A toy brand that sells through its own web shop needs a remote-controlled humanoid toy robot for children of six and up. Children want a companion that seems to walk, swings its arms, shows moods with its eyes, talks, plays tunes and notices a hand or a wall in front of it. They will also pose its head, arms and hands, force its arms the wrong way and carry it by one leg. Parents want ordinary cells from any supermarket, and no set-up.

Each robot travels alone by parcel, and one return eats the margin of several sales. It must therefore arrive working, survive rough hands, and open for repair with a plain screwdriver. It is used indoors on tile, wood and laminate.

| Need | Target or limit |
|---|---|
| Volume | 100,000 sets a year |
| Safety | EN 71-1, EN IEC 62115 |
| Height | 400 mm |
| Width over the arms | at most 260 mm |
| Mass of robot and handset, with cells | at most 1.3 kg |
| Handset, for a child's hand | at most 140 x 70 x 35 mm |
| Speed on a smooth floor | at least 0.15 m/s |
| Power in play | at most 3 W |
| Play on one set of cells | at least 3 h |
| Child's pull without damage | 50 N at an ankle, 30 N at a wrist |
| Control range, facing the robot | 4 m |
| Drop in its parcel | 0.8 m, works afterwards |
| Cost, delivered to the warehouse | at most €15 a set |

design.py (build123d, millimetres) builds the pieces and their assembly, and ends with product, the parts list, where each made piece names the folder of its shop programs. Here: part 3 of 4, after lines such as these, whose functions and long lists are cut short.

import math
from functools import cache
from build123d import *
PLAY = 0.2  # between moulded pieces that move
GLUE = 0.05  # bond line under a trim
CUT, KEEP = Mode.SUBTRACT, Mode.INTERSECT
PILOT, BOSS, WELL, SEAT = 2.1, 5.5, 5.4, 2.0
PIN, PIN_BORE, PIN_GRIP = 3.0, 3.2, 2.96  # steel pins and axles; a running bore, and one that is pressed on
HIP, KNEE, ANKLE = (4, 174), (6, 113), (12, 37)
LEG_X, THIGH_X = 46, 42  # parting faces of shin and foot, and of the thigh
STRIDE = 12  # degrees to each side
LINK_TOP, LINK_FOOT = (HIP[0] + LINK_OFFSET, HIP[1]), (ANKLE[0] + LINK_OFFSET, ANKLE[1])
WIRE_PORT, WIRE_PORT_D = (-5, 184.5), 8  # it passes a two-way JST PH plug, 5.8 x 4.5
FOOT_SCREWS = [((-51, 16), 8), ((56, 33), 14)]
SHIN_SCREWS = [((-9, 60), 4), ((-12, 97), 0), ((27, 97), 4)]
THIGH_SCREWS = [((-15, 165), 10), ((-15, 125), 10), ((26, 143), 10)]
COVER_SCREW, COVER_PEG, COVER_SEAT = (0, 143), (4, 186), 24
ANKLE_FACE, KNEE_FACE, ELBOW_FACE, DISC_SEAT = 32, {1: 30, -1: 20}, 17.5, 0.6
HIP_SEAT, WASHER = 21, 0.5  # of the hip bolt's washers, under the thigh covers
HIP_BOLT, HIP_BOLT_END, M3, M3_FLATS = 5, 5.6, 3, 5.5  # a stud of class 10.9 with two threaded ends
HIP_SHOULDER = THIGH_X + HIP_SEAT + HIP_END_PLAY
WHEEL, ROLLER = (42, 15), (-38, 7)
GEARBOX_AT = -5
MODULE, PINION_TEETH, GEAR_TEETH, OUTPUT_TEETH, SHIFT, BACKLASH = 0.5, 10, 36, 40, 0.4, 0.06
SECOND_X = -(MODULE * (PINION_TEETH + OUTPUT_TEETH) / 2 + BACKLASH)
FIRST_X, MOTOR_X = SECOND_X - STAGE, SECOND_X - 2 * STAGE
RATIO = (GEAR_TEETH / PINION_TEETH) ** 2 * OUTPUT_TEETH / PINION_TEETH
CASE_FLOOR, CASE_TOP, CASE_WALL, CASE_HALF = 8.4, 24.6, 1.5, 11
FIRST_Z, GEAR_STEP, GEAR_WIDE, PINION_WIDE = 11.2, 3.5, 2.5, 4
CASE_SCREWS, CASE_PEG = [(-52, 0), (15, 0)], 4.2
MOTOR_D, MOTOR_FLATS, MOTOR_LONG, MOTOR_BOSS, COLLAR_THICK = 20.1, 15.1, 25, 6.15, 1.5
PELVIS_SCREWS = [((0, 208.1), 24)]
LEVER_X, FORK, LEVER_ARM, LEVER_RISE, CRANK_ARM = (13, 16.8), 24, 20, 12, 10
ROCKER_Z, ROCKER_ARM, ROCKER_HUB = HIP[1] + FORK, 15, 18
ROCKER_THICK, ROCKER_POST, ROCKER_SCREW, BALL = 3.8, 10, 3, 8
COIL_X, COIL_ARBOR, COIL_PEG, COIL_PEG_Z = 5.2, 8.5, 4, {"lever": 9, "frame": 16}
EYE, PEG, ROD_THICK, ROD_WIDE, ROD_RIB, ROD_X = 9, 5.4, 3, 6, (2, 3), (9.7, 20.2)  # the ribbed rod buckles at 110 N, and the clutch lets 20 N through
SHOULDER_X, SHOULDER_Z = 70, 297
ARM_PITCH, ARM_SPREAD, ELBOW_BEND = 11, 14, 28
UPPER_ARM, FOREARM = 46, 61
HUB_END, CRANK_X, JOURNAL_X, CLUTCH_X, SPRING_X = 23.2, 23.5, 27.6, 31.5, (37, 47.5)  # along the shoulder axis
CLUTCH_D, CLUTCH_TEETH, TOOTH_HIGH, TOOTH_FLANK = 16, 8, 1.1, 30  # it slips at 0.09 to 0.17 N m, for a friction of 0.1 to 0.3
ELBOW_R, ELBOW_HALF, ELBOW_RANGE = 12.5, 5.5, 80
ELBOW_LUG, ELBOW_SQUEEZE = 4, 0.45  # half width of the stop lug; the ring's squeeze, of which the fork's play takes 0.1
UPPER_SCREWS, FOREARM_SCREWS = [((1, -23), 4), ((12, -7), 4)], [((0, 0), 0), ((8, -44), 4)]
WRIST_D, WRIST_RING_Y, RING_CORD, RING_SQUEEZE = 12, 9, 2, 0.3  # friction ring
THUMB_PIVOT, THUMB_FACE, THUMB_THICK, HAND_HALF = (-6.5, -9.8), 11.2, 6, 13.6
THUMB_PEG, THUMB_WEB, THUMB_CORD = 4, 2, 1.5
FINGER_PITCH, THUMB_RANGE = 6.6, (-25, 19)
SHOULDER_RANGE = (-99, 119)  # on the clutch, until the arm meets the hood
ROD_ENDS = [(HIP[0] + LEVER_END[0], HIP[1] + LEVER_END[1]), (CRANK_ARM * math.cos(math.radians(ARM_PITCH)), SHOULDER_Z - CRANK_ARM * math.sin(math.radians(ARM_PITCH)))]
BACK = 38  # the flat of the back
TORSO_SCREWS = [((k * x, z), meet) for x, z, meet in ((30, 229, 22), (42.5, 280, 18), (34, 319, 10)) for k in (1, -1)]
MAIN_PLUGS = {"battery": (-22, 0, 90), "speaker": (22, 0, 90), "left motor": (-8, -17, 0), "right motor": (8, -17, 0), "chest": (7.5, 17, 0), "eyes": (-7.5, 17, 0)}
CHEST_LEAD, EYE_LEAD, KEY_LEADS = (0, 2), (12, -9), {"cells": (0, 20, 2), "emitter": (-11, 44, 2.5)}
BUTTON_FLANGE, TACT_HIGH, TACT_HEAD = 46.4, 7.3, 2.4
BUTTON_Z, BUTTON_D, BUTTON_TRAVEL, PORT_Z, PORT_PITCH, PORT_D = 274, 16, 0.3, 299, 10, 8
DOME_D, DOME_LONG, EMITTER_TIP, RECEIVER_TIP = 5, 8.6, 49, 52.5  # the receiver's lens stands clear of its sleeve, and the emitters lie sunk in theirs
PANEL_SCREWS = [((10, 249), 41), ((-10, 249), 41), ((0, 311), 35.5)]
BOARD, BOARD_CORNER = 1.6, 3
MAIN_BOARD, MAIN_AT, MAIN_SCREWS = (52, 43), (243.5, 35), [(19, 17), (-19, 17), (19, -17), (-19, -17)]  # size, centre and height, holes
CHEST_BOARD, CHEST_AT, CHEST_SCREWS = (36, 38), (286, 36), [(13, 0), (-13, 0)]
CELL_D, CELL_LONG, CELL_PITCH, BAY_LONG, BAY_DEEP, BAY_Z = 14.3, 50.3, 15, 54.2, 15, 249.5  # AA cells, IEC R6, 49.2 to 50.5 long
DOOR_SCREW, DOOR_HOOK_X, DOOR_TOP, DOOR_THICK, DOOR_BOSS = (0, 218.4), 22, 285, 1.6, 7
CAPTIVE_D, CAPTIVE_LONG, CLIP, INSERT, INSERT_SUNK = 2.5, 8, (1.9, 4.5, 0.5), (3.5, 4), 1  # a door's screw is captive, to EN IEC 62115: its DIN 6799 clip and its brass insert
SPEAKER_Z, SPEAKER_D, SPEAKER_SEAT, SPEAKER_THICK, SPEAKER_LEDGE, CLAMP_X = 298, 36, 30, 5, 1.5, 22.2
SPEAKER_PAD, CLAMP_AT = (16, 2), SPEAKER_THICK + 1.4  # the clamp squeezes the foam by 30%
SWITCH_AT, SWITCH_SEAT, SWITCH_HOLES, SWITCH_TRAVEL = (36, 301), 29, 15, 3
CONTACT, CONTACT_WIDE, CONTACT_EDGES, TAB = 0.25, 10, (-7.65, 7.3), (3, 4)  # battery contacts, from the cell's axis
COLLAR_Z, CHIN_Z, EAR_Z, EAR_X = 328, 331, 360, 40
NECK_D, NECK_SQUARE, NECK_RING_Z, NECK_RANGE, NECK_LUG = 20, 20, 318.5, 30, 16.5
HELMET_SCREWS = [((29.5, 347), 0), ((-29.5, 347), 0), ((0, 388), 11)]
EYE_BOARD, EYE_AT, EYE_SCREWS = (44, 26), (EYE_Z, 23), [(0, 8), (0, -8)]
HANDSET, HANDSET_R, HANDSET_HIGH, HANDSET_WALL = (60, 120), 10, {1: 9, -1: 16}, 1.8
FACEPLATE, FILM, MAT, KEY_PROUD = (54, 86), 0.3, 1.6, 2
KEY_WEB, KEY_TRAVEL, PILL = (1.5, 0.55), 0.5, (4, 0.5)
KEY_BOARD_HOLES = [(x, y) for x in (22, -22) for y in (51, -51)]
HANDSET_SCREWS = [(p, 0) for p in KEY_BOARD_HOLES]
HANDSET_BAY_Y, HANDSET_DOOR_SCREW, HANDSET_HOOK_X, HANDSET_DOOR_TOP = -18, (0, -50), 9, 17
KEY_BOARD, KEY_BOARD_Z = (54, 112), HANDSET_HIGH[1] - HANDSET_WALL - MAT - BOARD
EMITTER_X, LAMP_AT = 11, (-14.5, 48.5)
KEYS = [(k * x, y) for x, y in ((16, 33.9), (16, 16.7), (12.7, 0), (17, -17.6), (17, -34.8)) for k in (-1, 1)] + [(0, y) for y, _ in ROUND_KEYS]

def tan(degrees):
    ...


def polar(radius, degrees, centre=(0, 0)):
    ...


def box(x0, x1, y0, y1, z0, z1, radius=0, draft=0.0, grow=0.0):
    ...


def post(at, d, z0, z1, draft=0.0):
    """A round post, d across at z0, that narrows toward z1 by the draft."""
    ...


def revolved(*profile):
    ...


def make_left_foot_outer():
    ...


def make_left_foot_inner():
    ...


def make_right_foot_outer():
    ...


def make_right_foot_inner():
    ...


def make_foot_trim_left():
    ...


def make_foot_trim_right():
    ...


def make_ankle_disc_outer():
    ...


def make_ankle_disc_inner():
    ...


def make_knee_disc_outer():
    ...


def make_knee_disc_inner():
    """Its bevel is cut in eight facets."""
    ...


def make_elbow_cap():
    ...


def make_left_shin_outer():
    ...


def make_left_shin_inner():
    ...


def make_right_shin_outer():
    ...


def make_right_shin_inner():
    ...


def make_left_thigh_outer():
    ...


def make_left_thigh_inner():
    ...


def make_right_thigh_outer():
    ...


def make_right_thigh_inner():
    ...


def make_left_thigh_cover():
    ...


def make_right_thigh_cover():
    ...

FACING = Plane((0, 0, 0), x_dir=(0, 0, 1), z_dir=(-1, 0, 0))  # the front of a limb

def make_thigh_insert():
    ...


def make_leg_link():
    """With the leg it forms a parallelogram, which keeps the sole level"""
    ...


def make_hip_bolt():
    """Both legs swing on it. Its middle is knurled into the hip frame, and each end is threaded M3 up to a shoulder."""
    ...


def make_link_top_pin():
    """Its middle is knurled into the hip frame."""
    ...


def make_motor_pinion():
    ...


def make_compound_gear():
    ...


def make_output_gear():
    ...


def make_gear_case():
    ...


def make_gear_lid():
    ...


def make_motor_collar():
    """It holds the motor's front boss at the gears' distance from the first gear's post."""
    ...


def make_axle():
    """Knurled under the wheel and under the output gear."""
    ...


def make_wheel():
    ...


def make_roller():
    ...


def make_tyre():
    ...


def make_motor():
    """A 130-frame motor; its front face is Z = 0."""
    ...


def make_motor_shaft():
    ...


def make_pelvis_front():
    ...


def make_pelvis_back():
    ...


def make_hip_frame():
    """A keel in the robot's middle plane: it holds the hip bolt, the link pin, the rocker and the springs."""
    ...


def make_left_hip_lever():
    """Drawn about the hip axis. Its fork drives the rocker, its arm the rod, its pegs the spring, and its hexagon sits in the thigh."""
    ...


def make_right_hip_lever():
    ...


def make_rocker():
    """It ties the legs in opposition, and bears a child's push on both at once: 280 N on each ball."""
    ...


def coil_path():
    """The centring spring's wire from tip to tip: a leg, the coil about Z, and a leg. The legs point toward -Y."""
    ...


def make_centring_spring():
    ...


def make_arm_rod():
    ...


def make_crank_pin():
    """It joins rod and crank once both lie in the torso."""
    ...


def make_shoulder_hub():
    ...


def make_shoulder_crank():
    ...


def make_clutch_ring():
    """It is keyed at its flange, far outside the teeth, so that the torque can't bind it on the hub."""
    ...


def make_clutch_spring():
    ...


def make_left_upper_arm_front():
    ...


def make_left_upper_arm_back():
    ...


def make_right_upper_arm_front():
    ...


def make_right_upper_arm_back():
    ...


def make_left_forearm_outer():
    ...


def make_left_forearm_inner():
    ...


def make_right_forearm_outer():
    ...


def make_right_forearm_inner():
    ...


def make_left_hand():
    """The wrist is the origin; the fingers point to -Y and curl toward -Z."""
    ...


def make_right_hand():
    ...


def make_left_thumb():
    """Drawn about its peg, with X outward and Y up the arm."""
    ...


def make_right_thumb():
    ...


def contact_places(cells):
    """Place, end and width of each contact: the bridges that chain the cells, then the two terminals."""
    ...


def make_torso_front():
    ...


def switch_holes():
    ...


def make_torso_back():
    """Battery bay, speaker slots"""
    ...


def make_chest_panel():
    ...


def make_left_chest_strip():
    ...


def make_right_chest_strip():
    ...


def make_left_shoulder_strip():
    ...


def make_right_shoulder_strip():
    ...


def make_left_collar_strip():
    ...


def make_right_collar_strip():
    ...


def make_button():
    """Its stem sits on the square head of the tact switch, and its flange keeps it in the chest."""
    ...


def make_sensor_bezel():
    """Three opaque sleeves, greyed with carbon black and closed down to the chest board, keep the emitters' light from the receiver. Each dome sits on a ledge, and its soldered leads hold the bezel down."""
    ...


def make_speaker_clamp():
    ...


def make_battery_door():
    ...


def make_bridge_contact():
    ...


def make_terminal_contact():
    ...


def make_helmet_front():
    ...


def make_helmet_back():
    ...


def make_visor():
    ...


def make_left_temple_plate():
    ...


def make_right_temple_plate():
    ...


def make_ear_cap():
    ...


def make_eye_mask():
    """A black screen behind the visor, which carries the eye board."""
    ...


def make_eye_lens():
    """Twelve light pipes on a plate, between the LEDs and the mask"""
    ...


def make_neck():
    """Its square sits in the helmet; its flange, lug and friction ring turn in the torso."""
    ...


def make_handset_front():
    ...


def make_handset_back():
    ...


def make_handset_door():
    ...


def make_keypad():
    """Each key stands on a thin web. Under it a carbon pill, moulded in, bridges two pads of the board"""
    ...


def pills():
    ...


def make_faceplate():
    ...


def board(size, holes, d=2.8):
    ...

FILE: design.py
def make_main_board():
    return board(MAIN_BOARD, MAIN_SCREWS)


def make_chest_board():
    return board(CHEST_BOARD, CHEST_SCREWS)


def make_eye_board():
    return board(EYE_BOARD, EYE_SCREWS)


def make_key_board():
    return board(KEY_BOARD, KEY_BOARD_HOLES, BOSS + 0.4)


# ---------------------------------------------------------------- bought parts
def make_screw(d, long):
    """Pan-head tapping screw."""
    head, high = round(1.9 * d, 1), round(0.83 * d, 2)
    with BuildPart() as screw:
        add(revolved((0, -long), (0.1 * d, -long), (d / 2, 0.8 * d - long), (d / 2, 0), (head / 2, 0), (head / 2, 0.55 * high), (head / 3, high), (0, high)))
        with BuildSketch(Plane.XY.offset(high)):
            Rectangle(d, d / 5)
            Rectangle(d / 5, d)
        extrude(amount=-high / 2, mode=CUT)
    return screw.part


def make_flange_screw(d, flange):
    with BuildPart() as screw:
        add([make_screw(d, 6), post((0, 0), flange, 0, 0.6)])
    return screw.part


def make_door_screw():
    """A pan-head machine screw with a groove for its clip, just under the door."""
    r, neck, groove = CAPTIVE_D / 2, CLIP[0] / 2, -DOOR_THICK - 0.1
    with BuildPart() as screw:
        add(revolved((0, -CAPTIVE_LONG), (neck, -CAPTIVE_LONG), (r, 0.3 - CAPTIVE_LONG), (r, groove - CLIP[2] - 0.05), (neck, groove - CLIP[2] - 0.05), (neck, groove), (r, groove), (r, 0),
                     (CAPTIVE_D, 0), (CAPTIVE_D, 1), (1.5, 2.1), (0, 2.1)))
        with BuildSketch(Plane.XY.offset(2.1)):
            Rectangle(CAPTIVE_D, 0.5)
            Rectangle(0.5, CAPTIVE_D)
        extrude(amount=-1.1, mode=CUT)
    return screw.part


def make_door_clip():
    with BuildPart() as clip:
        with BuildSketch():
            Circle(CLIP[1] / 2)
            Circle(CLIP[0] / 2, mode=CUT)
            with Locations((CLIP[1] / 2, 0)):
                Rectangle(CLIP[1], 0.85 * CLIP[0], mode=CUT)
        extrude(amount=CLIP[2])
    return clip.part


def make_door_insert():
    return revolved((CAPTIVE_D / 2, 0), (INSERT[0] / 2, 0), (INSERT[0] / 2, -INSERT[1]), (CAPTIVE_D / 2, -INSERT[1]))


def make_carbon_pill():
    with BuildPart() as pill:
        add(post((0, 0), PILL[0], 0, PILL[1]))
    return pill.part


def make_washer():
    return revolved((1.6, 0), (3.5, 0), (3.5, WASHER), (1.6, WASHER))


def make_lock_nut():
    """M3, with a nylon insert."""
    with BuildPart() as nut:
        with BuildSketch():
            RegularPolygon(M3_FLATS / 2, 6, major_radius=False)
        extrude(amount=2.4)
        add(revolved((0, 2.4), (2.6, 2.4), (2.2, 4), (0, 4)))
        Hole(M3 / 2)
    return nut.part


def make_speaker_pad():
    with BuildPart() as pad:
        add(post((0, 0), SPEAKER_PAD[0], 0, SPEAKER_PAD[1]))
    return pad.part


def make_dowel(d, long):
    return revolved((0, 0), (0.4 * d, 0), (d / 2, d / 10), (d / 2, long - d / 10), (0.4 * d, long), (0, long))


def make_o_ring(bore, cord=RING_CORD):
    with BuildPart() as ring:
        Torus((bore + cord) / 2, cord / 2)
    return ring.part


def make_cell():
    return revolved((0, 0), (6.75, 0), (CELL_D / 2, 0.5), (CELL_D / 2, 48.6), (6.75, 49.1), (2.55, 49.1), (2.55, CELL_LONG), (0, CELL_LONG))


def make_speaker():
    """Its rim lies on Z = 0, and the magnet is on top."""
    r = SPEAKER_D / 2
    return revolved((0, 1.4), (5, 1.4), (r - 2, 0.4), (r - 2, 0), (r, 0), (r, 2.4), (r - 4, 2.8), (9, 3.2), (9, SPEAKER_THICK), (0, SPEAKER_THICK))


def make_slide_switch():
    """Its mounting plate lies on Z = 0, and the body is on top."""
    with BuildPart() as switch:
        with BuildSketch():
            Rectangle(5.6, 19.6)
            with GridLocations(0, SWITCH_HOLES, 1, 2):
                Circle(1.1, mode=CUT)
        extrude(amount=0.5)
        add([box(-2.8, 2.8, -5.3, 5.3, 0, 5), *(box(-0.7, 0.7, y - 0.25, y + 0.25, 5, 8) for y in (-3, 0, 3))])
        add(box(-1.55, 1.55, -1.5 - SWITCH_TRAVEL / 2, 1.5 + SWITCH_TRAVEL / 2, -1, 1.5).fuse(box(-2.2, 2.2, -4.2, 4.2, 1.5, 3)), mode=CUT)
    return switch.part


def make_switch_knob():
    with BuildPart() as knob:
        add([box(-1.5, 1.5, -1.5, 1.5, 2, -11), box(-2.15, 2.15, -2.5, 2.5, 1.55, 2.95)])
    return knob.part


def make_tact_switch():
    with BuildPart() as switch:
        add(box(-3, 3, -3, 3, 0, 3.6))
        add([post((0, 0), 3.6, 2, 4), box(-2.3, 2.3, -2.3, 2.3, 2.2 - BUTTON_TRAVEL, 3)], mode=CUT)
    return switch.part


def make_tact_plunger():
    with BuildPart() as plunger:
        add([box(-2.25, 2.25, -2.25, 2.25, 2.2, 3), post((0, 0), 3.5, 3, 4.3), box(-TACT_HEAD / 2, TACT_HEAD / 2, -TACT_HEAD / 2, TACT_HEAD / 2, 4.3, TACT_HIGH)])
    return plunger.part


def make_led(d, high):
    with BuildPart() as lamp:
        with BuildSketch(Plane.XZ):
            with BuildLine():
                Polyline((0, high), (0, 0), (d / 2 + 0.4, 0), (d / 2 + 0.4, 1), (d / 2, 1), (d / 2, high - d / 2))
                RadiusArc((d / 2, high - d / 2), (0, high), -d / 2)
            make_face()
        revolve(axis=Axis.Z)
    return lamp.part


def make_dome(tip):
    """An emitter or receiver without a flange. Z = 0 is the chest board's face; its leads are drawn as one strip"""
    r, top = DOME_D / 2, tip - CHEST_AT[1]
    with BuildPart() as lamp:
        with BuildSketch(Plane.XZ):
            with BuildLine():
                Polyline((0, top), (0, top - DOME_LONG), (r, top - DOME_LONG), (r, top - r))
                RadiusArc((r, top - r), (0, top), -r)
            make_face()
        revolve(axis=Axis.Z)
        add(box(-1.5, 1.5, -0.25, 0.25, 0, top - DOME_LONG))
    return lamp.part


# ---------------------------------------------------------------- places
def beside(x):
    """The frame of a limb's half at x: X is the robot's y, Y its z and Z its x."""
    return Location(Plane.YZ.offset(x))


FRONT = Location(Plane.XZ)  # the frame of torso and helmet: X is the robot's x, Y its z, and Z points forward
OVER = Rot(X=180)
LEFT, RIGHT = 1, -1
SIDES = (LEFT, RIGHT)
PELVIS_AT = Pos(0, HIP[0]) * FRONT
HANDSET_AT = Pos(-212, -24, HANDSET[1] / 2) * Rot(Z=45) * FRONT
ROD_ANGLE = math.degrees(math.atan2(ROD_ENDS[1][1] - ROD_ENDS[0][1], ROD_ENDS[1][0] - ROD_ENDS[0][0]))


def outward(k, x, at=(0, 0)):
    """Z points outward on side k, from a place (y, z) at x from the middle."""
    return beside(k * x) * Pos(*at) * Rot(X=90 - 90 * k)


def inward(k, x, at=(0, 0)):
    return outward(k, x, at) * OVER


def gearbox(k):
    return outward(k, LEG_X + GEARBOX_AT, WHEEL)


def shoulder(k):
    return outward(k, 0, (0, SHOULDER_Z)) * Rot(Z=-k * ARM_PITCH)


def upper_arm(k):
    return Pos(k * SHOULDER_X, 0, SHOULDER_Z) * Rot(X=-ARM_PITCH) * Rot(Y=-k * ARM_SPREAD)


def forearm(k):
    return upper_arm(k) * Pos(0, 0, -UPPER_ARM) * Rot(X=-ELBOW_BEND) * beside(0)


def hand(k):
    return forearm(k) * Pos(0, -FOREARM)


def thumb(k):
    return hand(k) * Pos(-THUMB_FACE, THUMB_PIVOT[1], k * THUMB_PIVOT[0]) * Location(FACING)


def centring_coil(k):
    return outward(k, COIL_X, HIP) * Rot(Z=90 + 90 * k)


def seated(frame, screws, side):
    """The screws' places at the bottom of their wells, which open to that side."""
    return [frame * Pos(*p, (SEAT - meet) * side) * Rot(X=90 - 90 * side) for p, meet in screws]


def cell_places(frame, cells, y, mouth):
    return [frame * Pos((k - (cells - 1) / 2) * CELL_PITCH, y, mouth + BAY_DEEP - CELL_D / 2 - 0.15) * Rot(X=-90 * (-1) ** k) * Pos(0, 0, -CELL_LONG / 2) for k in range(cells)]


def contact_frames(frame, cells, y, mouth):
    return [frame * Pos(x, y + end * BAY_LONG / 2, mouth + BAY_DEEP - CONTACT_EDGES[1]) * Rot(Z=90 - 90 * end) * Rot(X=90) for x, end, _ in contact_places(cells)]


ROBOT_CONTACTS, HANDSET_CONTACTS = contact_frames(FRONT, 5, BAY_Z, -BACK), contact_frames(HANDSET_AT, 2, HANDSET_BAY_Y, -HANDSET_HIGH[-1])
MAIN_PLACE = FRONT * Pos(0, *MAIN_AT) * Rot(Y=180)
CHEST_PLACE, EYE_PLACE = (FRONT * Pos(0, z, high - BOARD) for z, high in (CHEST_AT, EYE_AT))
KEY_PLACE = HANDSET_AT * Pos(0, 0, KEY_BOARD_Z + BOARD) * Rot(Y=180)
SWITCH_PLACE = FRONT * Pos(*SWITCH_AT, -SWITCH_SEAT)
SPEAKER_PLACE = FRONT * Pos(0, SPEAKER_Z, -SPEAKER_SEAT)
BALL_SWING = FORK * tan(STRIDE)  # a ball of the rocker slides inward and upward in its fork:
BALL_PATH = Vector(ROCKER_ARM - math.sqrt(ROCKER_ARM ** 2 - BALL_SWING ** 2), math.hypot(FORK, BALL_SWING) - FORK).normalized()
DOOR_SCREWS = [FRONT * Pos(*DOOR_SCREW, -BACK) * OVER, HANDSET_AT * Pos(*HANDSET_DOOR_SCREW, -HANDSET_HIGH[-1]) * OVER]  # on the shell's face, with Z outward

if __name__ == "__main__":
    long_screw, small_screw, flange_screw = make_screw(2.6, 8), make_screw(2, 6), make_flange_screw(2.6, 8)
    foot_trim_left, foot_trim_right, thigh_insert, leg_link = make_foot_trim_left(), make_foot_trim_right(), make_thigh_insert(), make_leg_link()
    gear_case, gear_lid, compound_gear, output_gear, motor_pinion = make_gear_case(), make_gear_lid(), make_compound_gear(), make_output_gear(), make_motor_pinion()
    bridge, terminal, cell = make_bridge_contact(), make_terminal_contact(), make_cell()
    assembly = Compound(children=[
        FRONT * make_torso_back(),  # Torso back-1
        FRONT * make_torso_front(),  # Torso front-1
        FRONT * make_chest_panel(),  # Chest panel-1
        FRONT * make_left_chest_strip(),  # Left chest strip-1
        FRONT * make_right_chest_strip(),  # Right chest strip-1
        FRONT * make_left_shoulder_strip(),  # Left shoulder strip-1
        FRONT * make_right_shoulder_strip(),  # Right shoulder strip-1
        FRONT * make_left_collar_strip(),  # Left collar strip-1
        FRONT * make_right_collar_strip(),  # Right collar strip-1
        FRONT * Pos(0, BUTTON_Z) * make_button(),  # Button-1
        FRONT * Pos(0, PORT_Z) * make_sensor_bezel(),  # Sensor bezel-1
        *[FRONT * Pos(k * PORT_PITCH, PORT_Z, CHEST_AT[1]) * make_dome(EMITTER_TIP) for k in SIDES],  # Chest emitter
        FRONT * Pos(0, PORT_Z, CHEST_AT[1]) * make_dome(RECEIVER_TIP),  # Chest receiver-1
        CHEST_PLACE * make_chest_board(),  # Chest board-1
        FRONT * Pos(0, BUTTON_Z, CHEST_AT[1]) * make_tact_switch(),  # Tact switch-1
        FRONT * Pos(0, BUTTON_Z, CHEST_AT[1]) * make_tact_plunger(),  # Tact plunger-1
        MAIN_PLACE * make_main_board(),  # Main board-1
        SPEAKER_PLACE * make_speaker(),  # Speaker-1
        SPEAKER_PLACE * Pos(0, 0, SPEAKER_THICK) * make_speaker_pad(),  # Speaker pad-1
        SPEAKER_PLACE * Pos(0, 0, CLAMP_AT) * make_speaker_clamp(),  # Speaker clamp-1
        SWITCH_PLACE * make_slide_switch(),  # Slide switch-1
        SWITCH_PLACE * Pos(0, SWITCH_TRAVEL / 2) * make_switch_knob(),  # Switch knob-1
        FRONT * Pos(0, 0, -BACK) * make_battery_door(),  # Battery door-1
        *[place * bridge for place in ROBOT_CONTACTS[:-2] + HANDSET_CONTACTS[:-2]],  # Bridge contact
        *[place * terminal for place in ROBOT_CONTACTS[-2:] + HANDSET_CONTACTS[-2:]],  # Terminal contact
        *[place * cell for place in cell_places(FRONT, 5, BAY_Z, -BACK) + cell_places(HANDSET_AT, 2, HANDSET_BAY_Y, -HANDSET_HIGH[-1])],  # Cell
        *[place * long_screw for place in seated(FRONT, TORSO_SCREWS, -1)],  # Torso screw
        *[FRONT * Pos(*p, tip - 1.8) * OVER * long_screw for p, tip in PANEL_SCREWS],  # Panel screw
        *[FRONT * Pos(x, z + y, high - BOARD) * OVER * long_screw for (z, high), holes in ((MAIN_AT, MAIN_SCREWS), (CHEST_AT, CHEST_SCREWS), (EYE_AT, EYE_SCREWS)) for x, y in holes],  # Board screw
        *[SPEAKER_PLACE * Pos(k * CLAMP_X, 0, CLAMP_AT + 1.8) * long_screw for k in SIDES],  # Clamp screw
        *[FRONT * Pos(*p, 0.5 - SWITCH_SEAT) * small_screw for p in switch_holes()],  # Switch screw
        *[place * Pos(0, 0, DOOR_THICK) * make_door_screw() for place in DOOR_SCREWS],  # Door screw
        *[place * Pos(0, 0, -0.12 - CLIP[2]) * make_door_clip() for place in DOOR_SCREWS],  # Door clip
        *[place * Pos(0, 0, -INSERT_SUNK) * make_door_insert() for place in DOOR_SCREWS],  # Door insert

        FRONT * make_helmet_front(),  # Helmet front-1
        FRONT * make_helmet_back(),  # Helmet back-1
        FRONT * make_visor(),  # Visor-1
        FRONT * make_left_temple_plate(),  # Left temple plate-1
        FRONT * make_right_temple_plate(),  # Right temple plate-1
        *[outward(k, EAR_X + 0.28, (0, EAR_Z)) * make_ear_cap() for k in SIDES],  # Ear cap
        FRONT * make_eye_mask(),  # Eye mask-1
        FRONT * make_eye_lens(),  # Eye lens-1
        EYE_PLACE * make_eye_board(),  # Eye board-1
        FRONT * make_neck(),  # Neck-1
        Pos(0, 0, NECK_RING_Z) * make_o_ring(NECK_D),  # Neck ring-1
        *[place * long_screw for place in seated(FRONT, HELMET_SCREWS, -1)],  # Helmet screw

        PELVIS_AT * make_pelvis_front(),  # Pelvis front-1
        PELVIS_AT * make_pelvis_back(),  # Pelvis back-1
        *[place * long_screw for place in seated(PELVIS_AT, PELVIS_SCREWS, -1)],  # Pelvis screw
        beside(0) * make_hip_frame(),  # Hip frame-1
        beside(0) * Pos(*HIP) * make_left_hip_lever(),  # Left hip lever-1
        beside(0) * Pos(*HIP) * make_right_hip_lever(),  # Right hip lever-1
        outward(LEFT, 0, HIP) * make_hip_bolt(),  # Hip bolt-1
        *[outward(k, HIP_SHOULDER, HIP) * make_washer() for k in SIDES],  # Hip washer
        *[outward(k, HIP_SHOULDER + WASHER, HIP) * make_lock_nut() for k in SIDES],  # Hip nut
        outward(LEFT, 0, LINK_TOP) * make_link_top_pin(),  # Link top pin-1
        Pos(0, HIP[0], ROCKER_Z) * make_rocker(),  # Rocker-1
        Pos(0, HIP[0], ROCKER_Z + 2.2) * make_flange_screw(ROCKER_SCREW, 12),  # Rocker screw-1
        *[centring_coil(k) * make_centring_spring() for k in SIDES],  # Centring spring
        *[outward(k, ROD_X[0], ROD_ENDS[0]) * Rot(Z=k * ROD_ANGLE) * make_arm_rod() for k in SIDES],  # Arm rod
        *[inward(k, ROD_X[0] - PLAY, ROD_ENDS[0]) * flange_screw for k in SIDES],  # Rod screw
        *[outward(k, ROD_X[1] - PLAY, ROD_ENDS[1]) * make_crank_pin() for k in SIDES],  # Crank pin

        *[shoulder(k) * make_shoulder_crank() for k in SIDES],  # Shoulder crank
        *[shoulder(k) * make_clutch_ring() for k in SIDES],  # Clutch ring

        *[shoulder(k) * make_shoulder_hub() for k in SIDES],  # Shoulder hub
        *[shoulder(k) * Pos(0, 0, SPRING_X[0]) * make_clutch_spring() for k in SIDES],  # Clutch spring
        *[inward(k, HUB_END, (0, SHOULDER_Z)) * flange_screw for k in SIDES],  # Hub screw
        upper_arm(LEFT) * FRONT * make_left_upper_arm_front(),  # Left upper arm front-1
        upper_arm(LEFT) * FRONT * make_left_upper_arm_back(),  # Left upper arm back-1
        upper_arm(RIGHT) * FRONT * make_right_upper_arm_front(),  # Right upper arm front-1
        upper_arm(RIGHT) * FRONT * make_right_upper_arm_back(),  # Right upper arm back-1
        *[place * long_screw for k in SIDES for place in seated(upper_arm(k) * FRONT, [((k * x, z), meet) for (x, z), meet in UPPER_SCREWS], -1)],  # Upper arm screw
        forearm(LEFT) * make_left_forearm_outer(),  # Left forearm outer-1
        forearm(LEFT) * make_left_forearm_inner(),  # Left forearm inner-1
        forearm(RIGHT) * make_right_forearm_outer(),  # Right forearm outer-1
        forearm(RIGHT) * make_right_forearm_inner(),  # Right forearm inner-1
        *[place * long_screw for k in SIDES for place in seated(forearm(k), FOREARM_SCREWS, -k)],  # Forearm screw
        *[forearm(k) * Rot(X=90 - 90 * k) * Pos(0, 0, ELBOW_FACE - DISC_SEAT + GLUE) * make_elbow_cap() for k in SIDES],  # Elbow cap
        *[forearm(k) * Pos(0, 0, k * (ELBOW_HALF + (RING_CORD - ELBOW_SQUEEZE) / 2 - 0.02)) * make_o_ring(WRIST_D) for k in SIDES],  # Elbow ring
        hand(LEFT) * make_left_hand(),  # Left hand-1
        hand(RIGHT) * make_right_hand(),  # Right hand-1
        *[hand(k) * Pos(0, WRIST_RING_Y) * Rot(X=90) * make_o_ring(WRIST_D) for k in SIDES],  # Wrist ring
        thumb(LEFT) * make_left_thumb(),  # Left thumb-1
        thumb(RIGHT) * make_right_thumb(),  # Right thumb-1
        *[thumb(k) * Pos(0, 0, -0.4 * THUMB_CORD) * make_o_ring(THUMB_PEG, THUMB_CORD) for k in SIDES],  # Thumb ring
        *[thumb(k) * Pos(0, 0, THUMB_WEB) * make_flange_screw(2, 5.4) for k in SIDES],  # Thumb screw

        beside(THIGH_X) * make_left_thigh_outer(),  # Left thigh outer-1
        beside(THIGH_X) * make_left_thigh_inner(),  # Left thigh inner-1
        beside(-THIGH_X) * make_right_thigh_outer(),  # Right thigh outer-1
        beside(-THIGH_X) * make_right_thigh_inner(),  # Right thigh inner-1
        beside(THIGH_X) * make_left_thigh_cover(),  # Left thigh cover-1
        beside(-THIGH_X) * make_right_thigh_cover(),  # Right thigh cover-1
        *[beside(k * THIGH_X) * thigh_insert for k in SIDES],  # Thigh insert
        *[place * long_screw for k in SIDES for place in seated(beside(k * THIGH_X), THIGH_SCREWS, -k)],  # Thigh screw
        *[outward(k, THIGH_X + COVER_SEAT + 1.4, COVER_SCREW) * long_screw for k in SIDES],  # Cover screw
        *[outward(k, THIGH_X + KNEE_FACE[1] - DISC_SEAT + GLUE, KNEE) * make_knee_disc_outer() for k in SIDES],  # Knee disc outer
        *[inward(k, THIGH_X - KNEE_FACE[-1] + DISC_SEAT - GLUE, KNEE) * make_knee_disc_inner() for k in SIDES],  # Knee disc inner
        beside(LEG_X) * make_left_shin_outer(),  # Left shin outer-1
        beside(LEG_X) * make_left_shin_inner(),  # Left shin inner-1
        beside(-LEG_X) * make_right_shin_outer(),  # Right shin outer-1
        beside(-LEG_X) * make_right_shin_inner(),  # Right shin inner-1
        *[place * long_screw for k in SIDES for place in seated(beside(k * LEG_X), SHIN_SCREWS, -k)],  # Shin screw
        *[beside(k * LEG_X) * leg_link for k in SIDES],  # Leg link

        beside(LEG_X) * make_left_foot_outer(),  # Left foot outer-1
        beside(LEG_X) * make_left_foot_inner(),  # Left foot inner-1
        beside(-LEG_X) * make_right_foot_outer(),  # Right foot outer-1
        beside(-LEG_X) * make_right_foot_inner(),  # Right foot inner-1
        *[beside(k * LEG_X) * foot_trim_left for k in SIDES],  # Foot trim left
        *[beside(k * LEG_X) * foot_trim_right for k in SIDES],  # Foot trim right
        *[place * long_screw for k in SIDES for place in seated(beside(k * LEG_X), FOOT_SCREWS, -k)],  # Foot screw
        *[outward(k, LEG_X + ANKLE_FACE - DISC_SEAT + GLUE, ANKLE) * make_ankle_disc_outer() for k in SIDES],  # Ankle disc outer
        *[inward(k, LEG_X - ANKLE_FACE + DISC_SEAT - GLUE, ANKLE) * make_ankle_disc_inner() for k in SIDES],  # Ankle disc inner
        *[outward(k, LEG_X - 25, ANKLE) * make_dowel(PIN, 50) for k in SIDES],  # Ankle pin
        *[outward(k, LEG_X - 6, LINK_FOOT) * make_dowel(PIN, 12) for k in SIDES],  # Link foot pin
        *[outward(k, LEG_X - 16, ROLLER) * make_dowel(PIN, 32) for k in SIDES],  # Roller pin
        *[outward(k, LEG_X, ROLLER) * make_roller() for k in SIDES],  # Roller

        *[gearbox(k) * gear_case for k in SIDES],  # Gear case
        *[gearbox(k) * gear_lid for k in SIDES],  # Gear lid
        *[gearbox(k) * Pos(*p, CASE_TOP + CASE_WALL) * long_screw for k in SIDES for p in CASE_SCREWS],  # Gearbox screw
        *[gearbox(k) * Pos(MOTOR_X, 0, CASE_FLOOR) * Rot(Z=90) * make_motor() for k in SIDES],  # Motor
        *[gearbox(k) * Pos(MOTOR_X, 0, CASE_FLOOR) * make_motor_shaft() for k in SIDES],  # Motor shaft
        *[gearbox(k) * make_motor_collar() for k in SIDES],  # Motor collar
        *[gearbox(k) * Pos(MOTOR_X, 0, FIRST_Z - 0.7) * Rot(Z=180 / PINION_TEETH) * motor_pinion for k in SIDES],  # Motor pinion
        *[gearbox(k) * Pos(x, 0, FIRST_Z + n * GEAR_STEP) * Rot(Z=n * 180 / GEAR_TEETH) * compound_gear for k in SIDES for n, x in enumerate((FIRST_X, SECOND_X))],  # Compound gear
        *[gearbox(k) * Pos(0, 0, FIRST_Z + 2 * GEAR_STEP) * Rot(Z=180 / OUTPUT_TEETH * (1 - PINION_TEETH / GEAR_TEETH)) * output_gear for k in SIDES],  # Output gear
        *[gearbox(k) * Pos(x, 0, CASE_FLOOR + 0.1) * make_dowel(2, 16) for k in SIDES for x in (FIRST_X, SECOND_X)],  # Gear shaft
        *[gearbox(k) * make_axle() for k in SIDES],  # Axle
        *[gearbox(k) * make_wheel() for k in SIDES],  # Wheel
        *[gearbox(k) * make_tyre() for k in SIDES],  # Tyre

        HANDSET_AT * make_handset_front(),  # Handset front-1
        HANDSET_AT * make_handset_back(),  # Handset back-1
        HANDSET_AT * Pos(0, 0, -HANDSET_HIGH[-1]) * make_handset_door(),  # Handset door-1
        HANDSET_AT * Pos(0, 0, HANDSET_HIGH[1] - FILM) * make_faceplate(),  # Faceplate-1
        HANDSET_AT * Pos(0, 0, KEY_BOARD_Z + BOARD) * make_keypad(),  # Keypad-1
        *[HANDSET_AT * Pos(0, 0, KEY_BOARD_Z + BOARD) * pill for pill in pills()],  # Carbon pill
        KEY_PLACE * make_key_board(),  # Key board-1
        HANDSET_AT * Pos(EMITTER_X, HANDSET[1] / 2 - HANDSET_WALL - 1.1) * Rot(X=-90) * make_led(5, 8.6),  # Infrared LED-1
        HANDSET_AT * Pos(*LAMP_AT, KEY_BOARD_Z + BOARD) * make_led(3, 4),  # Pilot lamp-1
        *[place * long_screw for place in seated(HANDSET_AT, HANDSET_SCREWS, -1)],  # Handset screw
    ])

    WHITE, BLUE, ORANGE, BLACK, NATURAL, POM = "#f4f4f6 plastic", "#2673b4 plastic", "#e8612a plastic", "black plastic", "#e6e2d4 plastic", "acetal (POM)"
    NAMES = {LEFT: "left", RIGHT: "right"}

    def made(material, finish, *names, **words):
        return {name: {"folder": name.lower().replace(" ", "_"), "material": material, "finish": finish, **words} for name in names}

    def bought(what, *names):
        return {name: {"bought": what} for name in names}

    def flanged(d, pitch, flange, *names):
        thread = {"male": True, "d": d, "pitch": -pitch, "from": [0, 0, 0], "to": [0, 0, -6]}
        return {name: {"bought": f"flange-head tapping screw {d} x 6, flange {flange}", "material": "steel", "finish": "zinc steel", "threads": [thread]} for name in names}

    def handed(*names):
        return [f"{side} {name}" for name in names for side in ("Left", "Right")]

    def own(k, *names):
        """The copies of pieces that are made for side k."""
        return [f"{NAMES[k].title()} {name}-1" for name in names]

    def shared(k, *names, each=1):
        """Side k's copies of pieces that both sides have."""
        return [f"{name}-{(k == RIGHT) * each + n + 1}" for name in names for n in range(each)]

    def numbered(name, first, last):
        return [f"{name}-{n}" for n in range(first, last + 1)]

    def point(frame, *xyz):
        return [round(v, 3) for v in (frame * Pos(*xyz)).position]

    def way(frame, *xyz):
        return [round(v, 5) for v in (frame * Pos(*xyz)).position - frame.position]

    def put(copies, source=None, travel=40, **words):
        return {"put": [copies] if isinstance(copies, str) else copies, **({"from": source, "travel": travel} if source else {}), **words}

    def group(name, *steps):
        return {"group": name, "steps": list(steps)}

    def hinge(name, on, moves, at, axis=(1, 0, 0), **words):
        return {"name": name, "type": "hinge", "on": on, "moves": moves, "at": list(at), "axis": list(axis), **words}

    AHEAD, BEHIND, ABOVE, BELOW = [0, -1, 0], [0, 1, 0], [0, 0, 1], [0, 0, -1]
    MOTOR = "brushed DC motor, 130 frame, 7.5 V 0.75 W, with knurled shaft and suppression capacitor"
    SLIDE_SWITCH, TACT_SWITCH = "slide switch, changeover, ears 15 apart, 24 V 1 A", "tact switch 6 x 6 x 7.3, square head, 12 V 50 mA"
    pieces = {
        **made("ABS", WHITE, "Torso back", "Torso front", "Chest panel", "Battery door", "Helmet front", "Helmet back", "Neck", "Pelvis front", "Pelvis back", "Hip frame", "Speaker clamp",
               "Handset front", "Handset back", "Handset door", "Gear case", "Gear lid", "Motor collar", "Wheel",
               *handed("upper arm front", "upper arm back", "forearm outer", "forearm inner", "hand", "thumb", "thigh outer", "thigh inner", "thigh cover", "shin outer", "shin inner", "foot outer", "foot inner")),
        **made("ABS", BLUE, "Ear cap", "Elbow cap", "Thigh insert", "Knee disc outer", "Knee disc inner", "Ankle disc outer", "Ankle disc inner", "Foot trim left", "Foot trim right",
               *handed("chest strip", "shoulder strip", "collar strip")),
        **made("ABS", ORANGE, "Button", *handed("temple plate")),
        **made("ABS", BLACK, "Eye mask"), **made("ABS", "#a9adb2 plastic", "Sensor bezel"),
        **made("PC", "#0c0d10 smoked clear", "Visor"),
        **made("PC", "#1e8cff plastic", "Eye lens"),
        **made(POM, NATURAL, "Rocker", "Arm rod", "Shoulder crank", "Shoulder hub", "Leg link", "Roller", "Motor pinion", "Compound gear", "Output gear", *handed("hip lever")),
        **made("PA6", NATURAL, "Clutch ring"),
        **made("TPE", "dark grey rubber", "Tyre"),
        **made("silicone", "#2673b4 rubber", "Keypad"),
        **made("PET", "#a9adb2 plastic", "Faceplate"),
        **made("stainless spring steel 301", "nickel", "Bridge contact", "Terminal contact", flexible=True),
        **made("bolt steel 23MnB4", "nickel", "Hip bolt"), **made("cold-heading steel C10C", "nickel", "Link top pin", "Crank pin", "Axle"),
        **made("stainless steel 304", "stainless steel", "Clutch spring"), **made("stainless spring steel 301", "stainless steel", "Centring spring"),
        **made("FR4", "green", "Main board", "Chest board", "Eye board", "Key board"),
        **bought("TAPPING 2.6x8", "Torso screw", "Board screw", "Clamp screw", "Helmet screw", "Pelvis screw", "Upper arm screw", "Forearm screw", "Thigh screw", "Shin screw",
                 "Foot screw", "Gearbox screw", "Handset screw", "Panel screw", "Cover screw"),
        **bought("TAPPING 2x6", "Switch screw"), **flanged(ROCKER_SCREW, 1.34, 12, "Rocker screw"), **flanged(2.6, 1.17, 8, "Rod screw", "Hub screw"), **flanged(2, 0.9, 5.4, "Thumb screw"),
        **bought("ISO7089 M3", "Hip washer"), **bought("ISO10511 M3", "Hip nut"), **bought("DIN6799 1.9", "Door clip"), **bought("INSERT M2.5x4", "Door insert"),
        "Door screw": {"bought": "captive pan-head screw M2.5 x 8, grooved for a clip", "material": "steel", "finish": "zinc steel",
                       "threads": [{"male": True, "d": CAPTIVE_D, "pitch": 0.45, "from": [0, 0, -2.3], "to": [0, 0, -CAPTIVE_LONG]}]},
        **bought("ISO2338 3x50", "Ankle pin"), **bought("ISO2338 3x12", "Link foot pin"), **bought("ISO2338 3x32", "Roller pin"), **bought("ISO2338 2x16", "Gear shaft"),
        **bought("ORING 20x2", "Neck ring"), **bought("ORING 12x2", "Elbow ring", "Wrist ring"), **bought("ORING 4x1.5", "Thumb ring"), "Cell": {"bought": "CELL AA", "grams": 23},
        "Motor": {"bought": MOTOR, "material": "steel", "finish": "zinc steel", "grams": 16.5}, "Motor shaft": {"bought": MOTOR, "material": "steel", "finish": "steel", "grams": 0.9},
        "Speaker": {"bought": "loudspeaker 36 mm, 8 ohm 0.5 W", "material": "steel", "finish": "zinc steel", "grams": 7},
        "Speaker pad": {"bought": "self-adhesive foam pad 16 x 2", "material": "foam", "finish": "black foam", "grams": 0.05},
        "Slide switch": {"bought": SLIDE_SWITCH, "material": "steel", "finish": "zinc steel", "grams": 1},
        "Switch knob": {"bought": SLIDE_SWITCH, "material": "plastic", "finish": BLACK, "grams": 0.2},
        "Tact switch": {"bought": TACT_SWITCH, "material": "plastic", "finish": BLACK, "grams": 0.2},
        "Tact plunger": {"bought": TACT_SWITCH, "material": "plastic", "finish": BLACK, "grams": 0.05},
        "Infrared LED": {"bought": "infrared LED 5 mm, 940 nm, 1.3 V 100 mA", "material": "plastic", "finish": "#303038 plastic", "grams": 0.3},
        "Chest emitter": {"bought": "infrared LED 5 mm without flange, 940 nm, 1.3 V 50 mA", "material": "plastic", "finish": "#303038 plastic", "grams": 0.3},
        "Chest receiver": {"bought": "infrared receiver in a 5 mm dome, 38 kHz, 3.3 V 1 mA", "material": "plastic", "finish": "#303038 plastic", "grams": 0.3},
        "Carbon pill": {"bought": "conductive carbon pill 4 x 0.5 for keypads", "material": "rubber", "finish": "black rubber", "grams": 0.01},
        "Pilot lamp": {"bought": "red LED 3 mm, 2 V 20 mA", "material": "plastic", "finish": "#401818 plastic", "grams": 0.1},
    }

    DOMES, PILLS = ["Chest emitter-1", "Chest emitter-2", "Chest receiver-1"], numbered("Carbon pill", 1, len(KEYS))
    bodies = {"torso": ["Torso back-1"], "button": ["Button-1", "Tact plunger-1"], "switch": ["Switch knob-1"], "rocker": ["Rocker-1"],
              "head": ["Helmet front-1", "Helmet back-1", "Visor-1", "Left temple plate-1", "Right temple plate-1", "Ear cap-1", "Ear cap-2", "Eye mask-1", "Eye lens-1", "Eye board-1",
                       "Neck-1", "Neck ring-1", *numbered("Helmet screw", 1, 3), *numbered("Board screw", 7, 8)]}
    joins = [*([f"{name}-1", "Torso front-1", "glue"] for name in handed("chest strip", "shoulder strip", "collar strip")),
             *([f"{name}-1", "Helmet front-1", "glue"] for name in ("Visor", "Eye mask", *handed("temple plate"))), ["Eye lens-1", "Eye mask-1", "glue"],
             ["Link top pin-1", "Hip frame-1", "press"], ["Hip bolt-1", "Hip frame-1", "press"], ["Door insert-1", "Torso back-1", "press"], ["Door insert-2", "Handset back-1", "press"],
             *([name, "Chest board-1", "solder"] for name in ("Tact switch-1", *DOMES)), *([pill, "Keypad-1", "overmould"] for pill in PILLS),
             ["Speaker pad-1", "Speaker-1", "glue"], ["Pilot lamp-1", "Key board-1", "solder"], ["Faceplate-1", "Handset front-1", "glue"]]
    joints = [hinge("neck", "torso", "head", (0, 0, COLLAR_Z), ABOVE, range=[-NECK_RANGE, NECK_RANGE], holds_by=["Neck ring-1", "Torso front-1"]),
              hinge("rocker", "torso", "rocker", (0, HIP[0], ROCKER_Z), ABOVE),
              {"name": "button", "type": "slide", "on": "torso", "moves": "button", "at": point(FRONT, 0, BUTTON_Z, 50), "axis": BEHIND, "range": [0, BUTTON_TRAVEL], "holds_by": ["Tact plunger-1", "Tact switch-1"]},
              {"name": "switch", "type": "slide", "on": "torso", "moves": "switch", "at": point(SWITCH_PLACE, 0, 0, 0), "axis": BELOW, "range": [0, SWITCH_TRAVEL], "holds_by": ["Switch knob-1", "Slide switch-1"]}]
    loops, couples, followers, springs, drives, stops, tools, order, cables = [], [], [], [], [], [], [], [], []

    def lead(finish, *through, d=1.2):
        cables.append({"d": d, "finish": f"{finish} plastic", "through": [[body, [round(v, 2) for v in at], list(heading)] for body, at, heading in through]})

    def plug(name, pin=0):
        """A pin of a socket on the main board; pins lie 2 apart."""
        x, y, turn = MAIN_PLUGS[name]
        return point(MAIN_PLACE, *polar(pin, turn, (x, y)), BOARD)

    def key_pad(name, pin):
        x, y, pitch = KEY_LEADS[name]
        return point(KEY_PLACE, x - pin * pitch / 2, y, BOARD)

    for k in SIDES:
        s, out, inner = NAMES[k], [k, 0, 0], [-k, 0, 0]
        one = lambda name: shared(k, name)[0]
        first_gear, second_gear = shared(k, "Compound gear", each=2)
        outer_trim, inner_trim = shared(k, "Foot trim left", "Foot trim right")[::k]
        elbow_out, down_arm = way(forearm(k), 0, 0, k), way(forearm(k), 0, -1, 0)
        elbow_in, arm_ahead, hand_ahead = [-v for v in elbow_out], way(upper_arm(k), 0, -1, 0), way(thumb(k), 0, 0, 1)
        bodies |= {
            f"{s} leg": [*own(k, "thigh outer", "thigh inner", "thigh cover", "shin outer", "shin inner", "hip lever"), *shared(k, "Thigh insert", "Cover screw", "Knee disc outer", "Knee disc inner"),
                         *shared(k, "Thigh screw", "Shin screw", each=3), one("Rod screw")],
            f"{s} link": [one("Leg link")],
            f"{s} foot": [*own(k, "foot outer", "foot inner"), outer_trim, inner_trim, *shared(k, "Foot screw", "Gearbox screw", "Gear shaft", each=2),
                          *shared(k, "Ankle disc outer", "Ankle disc inner", "Ankle pin", "Link foot pin", "Roller pin", "Gear case", "Gear lid", "Motor", "Motor collar")],
            f"{s} roller": [one("Roller")], f"{s} wheel": shared(k, "Axle", "Wheel", "Tyre", "Output gear"),
            f"{s} second gear": [second_gear], f"{s} first gear": [first_gear], f"{s} rotor": shared(k, "Motor shaft", "Motor pinion"),
            f"{s} rod": [one("Arm rod")], f"{s} crank": shared(k, "Shoulder crank", "Crank pin"), f"{s} clutch": [one("Clutch ring")],
            f"{s} upper arm": [*own(k, "upper arm front", "upper arm back"), *shared(k, "Shoulder hub", "Hub screw", "Clutch spring"), *shared(k, "Upper arm screw", each=2)],
            f"{s} forearm": [*own(k, "forearm outer", "forearm inner"), *shared(k, "Elbow cap", "Elbow ring"), *shared(k, "Forearm screw", each=2)],
            f"{s} hand": [*own(k, "hand"), *shared(k, "Wrist ring", "Thumb ring", "Thumb screw")], f"{s} thumb": own(k, "thumb")}
        joins += [[one("Motor pinion"), one("Motor shaft"), "press"], *([one(name), one("Axle"), "press"] for name in ("Wheel", "Output gear")),
                  *([pin, *own(k, "foot outer"), "press"] for pin in shared(k, "Ankle pin", "Link foot pin", "Roller pin")),
                  [one("Tyre"), one("Wheel"), "press"], [one("Crank pin"), one("Shoulder crank"), "press"], [one("Ear cap"), "Helmet front-1", "glue"],
                  *([trim, *own(k, shell), "glue"] for trim, shell in ((outer_trim, "foot outer"), (inner_trim, "foot inner"), (one("Ankle disc outer"), "foot outer"), (one("Ankle disc inner"), "foot inner"),
                                                                     (one("Knee disc outer"), "thigh outer"), (one("Knee disc inner"), "thigh inner"), (one("Thigh insert"), "thigh outer"), (one("Elbow cap"), "forearm outer")))]
        joints += [
            hinge(f"{s} hip", "torso", f"{s} leg", (k * THIGH_X, *HIP), range=[-STRIDE, STRIDE]),  # the wheels swing it both ways, and the centring springs bring it home
            hinge(f"{s} ankle", f"{s} leg", f"{s} foot", (k * LEG_X, *ANKLE)),
            hinge(f"{s} link", "torso", f"{s} link", (k * LEG_X, *LINK_TOP)),
            hinge(f"{s} roller", f"{s} foot", f"{s} roller", (k * LEG_X, *ROLLER)),
            *(hinge(f"{s} {name}", f"{s} foot", f"{s} {name}", point(gearbox(k), x, 0, z)) for name, x, z in
              (("wheel", 0, 0), ("second gear", SECOND_X, FIRST_Z + GEAR_STEP), ("first gear", FIRST_X, FIRST_Z), ("rotor", MOTOR_X, CASE_FLOOR))),
            hinge(f"{s} rod", f"{s} leg", f"{s} rod", (k * (ROD_X[0] + ROD_THICK / 2), *ROD_ENDS[0])),
            hinge(f"{s} shoulder", "torso", f"{s} crank", (k * JOURNAL_X, 0, SHOULDER_Z)),
            hinge(f"{s} shoulder clutch", f"{s} crank", f"{s} upper arm", (k * JOURNAL_X, 0, SHOULDER_Z), range=list(SHOULDER_RANGE), holds_by=[one("Clutch ring"), one("Shoulder crank")]),
            {"name": f"{s} clutch lift", "type": "slide", "on": f"{s} upper arm", "moves": f"{s} clutch", "at": [k * CLUTCH_X, 0, SHOULDER_Z], "axis": out, "range": [0, TOOTH_HIGH + PLAY]},
            hinge(f"{s} elbow", f"{s} upper arm", f"{s} forearm", point(forearm(k), 0, 0, 0), way(forearm(k), 0, 0, -1), range=[-ELBOW_BEND, ELBOW_RANGE - ELBOW_BEND],
                  holds_by=[one("Elbow ring"), *own(k, "upper arm front")]),
            hinge(f"{s} wrist", f"{s} forearm", f"{s} hand", point(hand(k), 0, 0, 0), down_arm, range=[-90, 90], holds_by=[one("Wrist ring"), *own(k, "forearm outer")]),
            hinge(f"{s} thumb", f"{s} hand", f"{s} thumb", point(thumb(k), 0, 0, 0), [k * v for v in hand_ahead], range=list(THUMB_RANGE), holds_by=[one("Thumb ring"), *own(k, "thumb")])]
        loops += [{"between": [f"{s} link", f"{s} foot"], "at": [k * LEG_X, *LINK_FOOT], "axis": [1, 0, 0]},
                  {"between": [f"{s} rod", f"{s} crank"], "at": [k * (ROD_X[1] + ROD_THICK / 2), *ROD_ENDS[1]], "axis": [1, 0, 0]},
                  {"between": [f"{s} leg", "rocker"], "type": "slot", "at": [k * ROCKER_ARM, HIP[0], ROCKER_Z], "axis": [1, 0, 0], "along": [-k * BALL_PATH.X, 0, BALL_PATH.Y]}]  # a ball free in the plane of its fork
        couples += [{"follows": f"{s} second gear", "drive": f"{s} wheel", "ratio": -OUTPUT_TEETH / PINION_TEETH, "between": [second_gear, one("Output gear")]},
                    {"follows": f"{s} first gear", "drive": f"{s} second gear", "ratio": -GEAR_TEETH / PINION_TEETH, "between": [first_gear, second_gear]},
                    {"follows": f"{s} rotor", "drive": f"{s} first gear", "ratio": -GEAR_TEETH / PINION_TEETH, "between": [one("Motor pinion"), first_gear]}]
        followers.append({"joint": f"{s} clutch lift", "between": [one("Clutch ring"), one("Shoulder crank")], "toward": -1})
        tips = [point(centring_coil(k), *coil_path() @ end) for end in (0, 1)]
        springs += [{"copy": one("Clutch spring"), "from": [f"{s} clutch", [k * SPRING_X[0], 0, SHOULDER_Z]], "to": [f"{s} upper arm", [k * SPRING_X[1], 0, SHOULDER_Z]]},
                    {"copy": one("Centring spring"), "from": ["torso", tips[0]], "to": [f"{s} leg", tips[1]], "window": True}]
        stops += [{"joint": f"{s} hip", "at": end, "between": [*own(k, "thigh inner"), "Link top pin-1"]} for end in (-STRIDE, STRIDE)]
        # The motor gives 0.76 mN m at 6,400 rpm and stalls at 2.9 mN m; the three stages pass 65% of it.
        drives.append({"joint": f"{s} wheel", "by": shared(k, "Motor", "Motor shaft"), "rated": round(0.00076 * RATIO * 0.65, 3), "peak": round(0.0029 * RATIO * 0.65, 3), "speed": round(6400 * 6 / RATIO), "brake": False})
        tools.append({"on": own(k, "hand")[0], "at": point(hand(k), 0, -25, -8 * k), "payload_kg": 0})

        order += [
            group(f"{s} motor", put(shared(k, "Motor", "Motor shaft")), put(one("Motor collar"), out, 12), put(one("Motor pinion"), out, 12)),
            group(f"{s} axle", put(one("Axle")), put(one("Output gear"), out, 16)),
            group(f"{s} tyre", put(one("Wheel")), put(one("Tyre"), inner, 14)),
            group(f"{s} gearbox", put(one("Gear case")), put(f"@{s} motor", out, 50), put(shared(k, "Gear shaft", each=2), out, 20), put(first_gear, out, 20), put(second_gear, out, 20),
                  put(f"@{s} axle", out), put(one("Gear lid"), out, 25), put(shared(k, "Gearbox screw", each=2), out, 15), put(f"@{s} tyre", inner, 30)),
            group(f"{s} shin", put(own(k, "shin outer")), put(one("Leg link"), inner, 10), put(own(k, "shin inner"), inner, 30), put(shared(k, "Shin screw", each=3), inner)),
            group(f"{s} thigh", put(own(k, "thigh outer")), put(f"@{s} shin", inner), put(own(k, "thigh inner"), inner, 30), put(shared(k, "Thigh screw", each=3), inner),
                  put(one("Thigh insert"), AHEAD, 25), put(one("Knee disc outer"), out, 10), put(one("Knee disc inner"), inner, 10)),
            group(f"{s} leg", put(own(k, "foot outer")), put(f"@{s} gearbox", inner), put(shared(k, "Ankle pin", "Link foot pin", "Roller pin"), inner, 60), put(one("Roller"), inner),
                  put(f"@{s} thigh", inner, 70), put(own(k, "foot inner"), inner, 45), put(shared(k, "Foot screw", each=2), inner, 65),
                  put(outer_trim, out, 45), put(inner_trim, inner, 45), put(one("Ankle disc outer"), out, 10), put(one("Ankle disc inner"), inner, 10)),
            group(f"{s} hand", put(own(k, "hand")), put(one("Thumb ring"), hand_ahead, 8), put(own(k, "thumb"), hand_ahead, 12), put(one("Thumb screw"), hand_ahead, 15), put(one("Wrist ring"), [-v for v in down_arm], 8)),
            group(f"{s} upper arm", put(own(k, "upper arm back")), put(one("Shoulder hub"), arm_ahead, 20), put(own(k, "upper arm front"), arm_ahead, 30),
                  put(shared(k, "Upper arm screw", each=2), [-v for v in arm_ahead])),
            group(f"{s} arm", put(own(k, "forearm outer")), put(one("Elbow ring"), elbow_in, 15), put(f"@{s} upper arm", elbow_in), put(f"@{s} hand", elbow_in), put(own(k, "forearm inner"), elbow_in, 25),
                  put(shared(k, "Forearm screw", each=2), elbow_in), put(one("Elbow cap"), elbow_out, 10),
                  put(one("Clutch spring"), inner, 30), put(one("Clutch ring"), inner, 20), put(one("Shoulder crank"), inner, 15), put(one("Hub screw"), inner, 15)),
            group(f"{s} lever", put(own(k, "hip lever")), put(one("Arm rod"), inner, 25), put(one("Rod screw"), inner, 15))]

    # Electrics. One rail: five AA cells, 7.5 V, 1 A at most, from the plus terminal through the slide switch (the stop, drawn on) to the main board with its diode and resettable fuse.
    # Main board: a regulator gives 3.3 V, 0.2 A, to controller, sound memory, amplifier and chest board. Speaker: the amplifier, 0.5 W, two wires.
    # Each motor (0.1 A running, 0.36 A stalled) hangs on a bridge of transistors (4 A), by two 26 AWG wires down its leg; by its shunt the controller cuts it when it stalls.
    # A suppressor diode across the rail takes what the motors generate when the robot is pushed along.
    # Chest board (two emitters, receiver, button): a six-way lead. Eye board: 7.5 V, 65 mA, and three signals to its constant-current driver, by a five-way lead through the neck.
    # Handset: two AA cells, 3 V, 80 mA, by a plug through a resettable fuse and a diode to the key board.
    # Leads that join two half shells are long enough to be plugged in with the halves lying side by side; their slack lies in loops.
    # Each lead ends in a keyed plug or a solder joint with a bead of hot melt as its relief; only the wires are drawn
    T = "torso"
    minus_tab, plus_tab = (point(place, 0, CONTACT_EDGES[1] + TAB[1], CONTACT / 2) for place in ROBOT_CONTACTS[-2:])
    lead("red", (T, plus_tab, AHEAD), (T, (33, 14, 284), (0.1, 0.1, 1)), (T, (33, 15, 299), (0.1, 0, 1)), (T, point(SWITCH_PLACE, 0, 3, 8), BEHIND))
    lead("red", (T, point(SWITCH_PLACE, 0, 0, 8), AHEAD), (T, (36.5, 15.5, 292), BELOW), (T, (35, 4, 274), (0, -1, -0.4)), (T, (36, -22, 280), (0, -0.3, 1)), (T, (38, -29, 272), BELOW),
         (T, (27, -20, 250), (-0.5, 0.1, -1)), (T, plug("battery", 1), AHEAD))
    lead("black", (T, minus_tab, AHEAD), (T, (-22.5, 10, 228), (0, -0.3, 1)), (T, (-24, -8, 252), (0.3, -1, 0.3)), (T, (-8, -15, 246), (1, 0, -0.3)), (T, (14, -19, 241), (1, -0.1, 0)), (T, plug("battery", -1), AHEAD))
    for pin, colour in ((-1, "yellow"), (1, "black")):
        lead(colour, (T, point(SPEAKER_PLACE, -5 - 2 * pin, -12, 2.8), AHEAD), (T, (-5 - pin, 12, 272), BELOW), (T, (-5 - pin, 0, 252), AHEAD), (T, (-13, -12 - pin, 272), (-1, -0.2, 0.4)),
             (T, (-23, -18 - pin, 262), BELOW), (T, plug("speaker", pin), AHEAD))
        for k in SIDES:
            s, y = NAMES[k], 0.7 * pin
            lead({"yellow": "red"}.get(colour, colour), (T, plug(f"{s} motor", pin), BEHIND), (T, (k * 20, -20 + y, 234), (k, 0.2, 0.8)), (T, (k * 37, -14 + y, 256), (k * 0.3, 0.5, 1)),
                 (T, (k * (40 + y), 2, 256), (0, 0.3, -1)), (T, (k * 22, 0 + y, 234), (-k * 0.3, 0, -1)), (T, (k * 20, -6 + y, 200), BELOW), (T, (k * 19.5, WIRE_PORT[0] + y, 190), BELOW),
                 (f"{s} leg", (k * 27, WIRE_PORT[0] + y, WIRE_PORT[1]), (k, 0, 0)), (f"{s} leg", (k * 36, -7.5 + y, 172), BELOW), (f"{s} leg", (k * 41, 10 + y, 135), BELOW), (f"{s} leg", (k * 41, 9.5 + y, 100), BELOW),
                 (f"{s} leg", (k * 39, 2 + y, 45), BELOW), (f"{s} foot", (k * 28, 1 + y, 29), (-k, 0, 0)), (f"{s} foot", (k * 18.3, y, 22), BELOW),
                 (f"{s} foot", point(gearbox(k), MOTOR_X - 8.2, 2 * pin * k, CASE_FLOOR - MOTOR_LONG), (k, 0, 0)))
    for pin, colour in zip(range(-4, 5, 2), ("red", "white", "yellow", "blue", "black")):
        lead(colour, ("head", point(EYE_PLACE, EYE_LEAD[0] - pin, EYE_LEAD[1], 0), BEHIND), ("head", (1 - 0.6 * pin, -1, 342), (-0.2, 0.2, -1)), (T, (-0.6 * pin, 0, 312), BELOW),
             (T, (4 - 0.6 * pin, 12, 270), BELOW), (T, (4 - 0.6 * pin, 0, 246), AHEAD), (T, plug("eyes", pin), AHEAD), d=1)
    for pin, colour in zip(range(-5, 6, 2), ("red", "white", "yellow", "green", "blue", "black")):
        lead(colour, (T, point(CHEST_PLACE, CHEST_LEAD[0] - pin, CHEST_LEAD[1], 0), BEHIND), (T, (-4 - pin, -21, 274), BELOW), (T, plug("chest", pin), AHEAD), d=1)
    face, back, up = way(HANDSET_AT, 0, 0, 1), way(HANDSET_AT, 0, 0, -1), ABOVE
    for pin, colour, place in zip((-1, 1), ("black", "red"), HANDSET_CONTACTS[-2:]):
        tab = point(place, 0, CONTACT_EDGES[1] + TAB[1] - 1, CONTACT)
        lead(colour, (T, tab, up), (T, point(HANDSET_AT, 14 * pin, 8, 2), up), (T, point(HANDSET_AT, 14 * pin, 32, -6), up), (T, point(HANDSET_AT, 3 * pin, 30, -10), BELOW), (T, key_pad("cells", pin), face), d=1)
        lead(colour, (T, point(HANDSET_AT, EMITTER_X - 1.25 * pin, HANDSET[1] / 2 - HANDSET_WALL - 1.1, 0), BELOW), (T, key_pad("emitter", -pin), face), d=1)

    def door(name, frame, top, mouth):
        """A door goes in aslant, hooks first, and its screw then draws it down."""
        return put(f"@{name}", turn={"at": point(frame, 0, top, mouth + INSERT_SUNK + INSERT[1] / 2), "axis": way(frame, 1, 0, 0), "angle": 6}, path=[way(frame, 0, -2.8, 0), way(frame, 0, 0, -12)])

    order += [
        group("eyes", put("Eye mask-1"), put("Eye lens-1", BEHIND, 20), put("Eye board-1", BEHIND, 15), put(numbered("Board screw", 7, 8), BEHIND, 15)),
        group("head", put("Helmet front-1"), put("@eyes", BEHIND, 45), put("Visor-1", AHEAD, 20), put(["Left temple plate-1", "Right temple plate-1"], AHEAD, 25), put("Neck-1", BEHIND, 25),
              put("Helmet back-1", BEHIND, 50), put(numbered("Helmet screw", 1, 3), BEHIND, 65), put("Ear cap-1", [1, 0, 0], 10), put("Ear cap-2", [-1, 0, 0], 10), put("Neck ring-1", BELOW, 8)),
        group("chest board", put("Chest board-1"), put(["Tact switch-1", "Tact plunger-1"], AHEAD, 10), put("Button-1", AHEAD, 10), put("Sensor bezel-1", AHEAD, 20), put(DOMES, AHEAD, 20)),
        group("front", put("Torso front-1"), put("Chest panel-1", AHEAD, 25), put(numbered("Panel screw", 1, 3), BEHIND, 50), put([f"{name}-1" for name in handed("chest strip", "shoulder strip", "collar strip")], AHEAD, 55),
              put("@chest board", BEHIND, 60), put("Main board-1", BEHIND, 45), put(numbered("Board screw", 1, 6), BEHIND, 50)),
        # The levers and legs go on the hip bolt first, and the motor leads are laid into the notches of the open pelvis.
        group("chassis", put("Hip frame-1"), put("Link top pin-1", [1, 0, 0], 65), put("Hip bolt-1", [1, 0, 0], 85), put("Rocker-1", ABOVE, 12), put("Rocker screw-1", ABOVE, 15),
              *(put(copies, [k, 0, 0], 70) for k in SIDES for copies in (shared(k, "Centring spring"), f"@{NAMES[k]} lever", f"@{NAMES[k]} leg")),
              *(put(copies, [k, 0, 0], 20) for k in SIDES for copies in (shared(k, "Hip washer"), shared(k, "Hip nut"), own(k, "thigh cover"), shared(k, "Cover screw"))),
              put("Pelvis back-1", BEHIND, 65), put("Pelvis front-1", AHEAD, 50), put("Pelvis screw-1", BEHIND, 70)),
        group("door", put("Battery door-1"), put("Door screw-1", BEHIND, 15), put("Door clip-1", way(DOOR_SCREWS[0], -1, 0, 0), 8)),
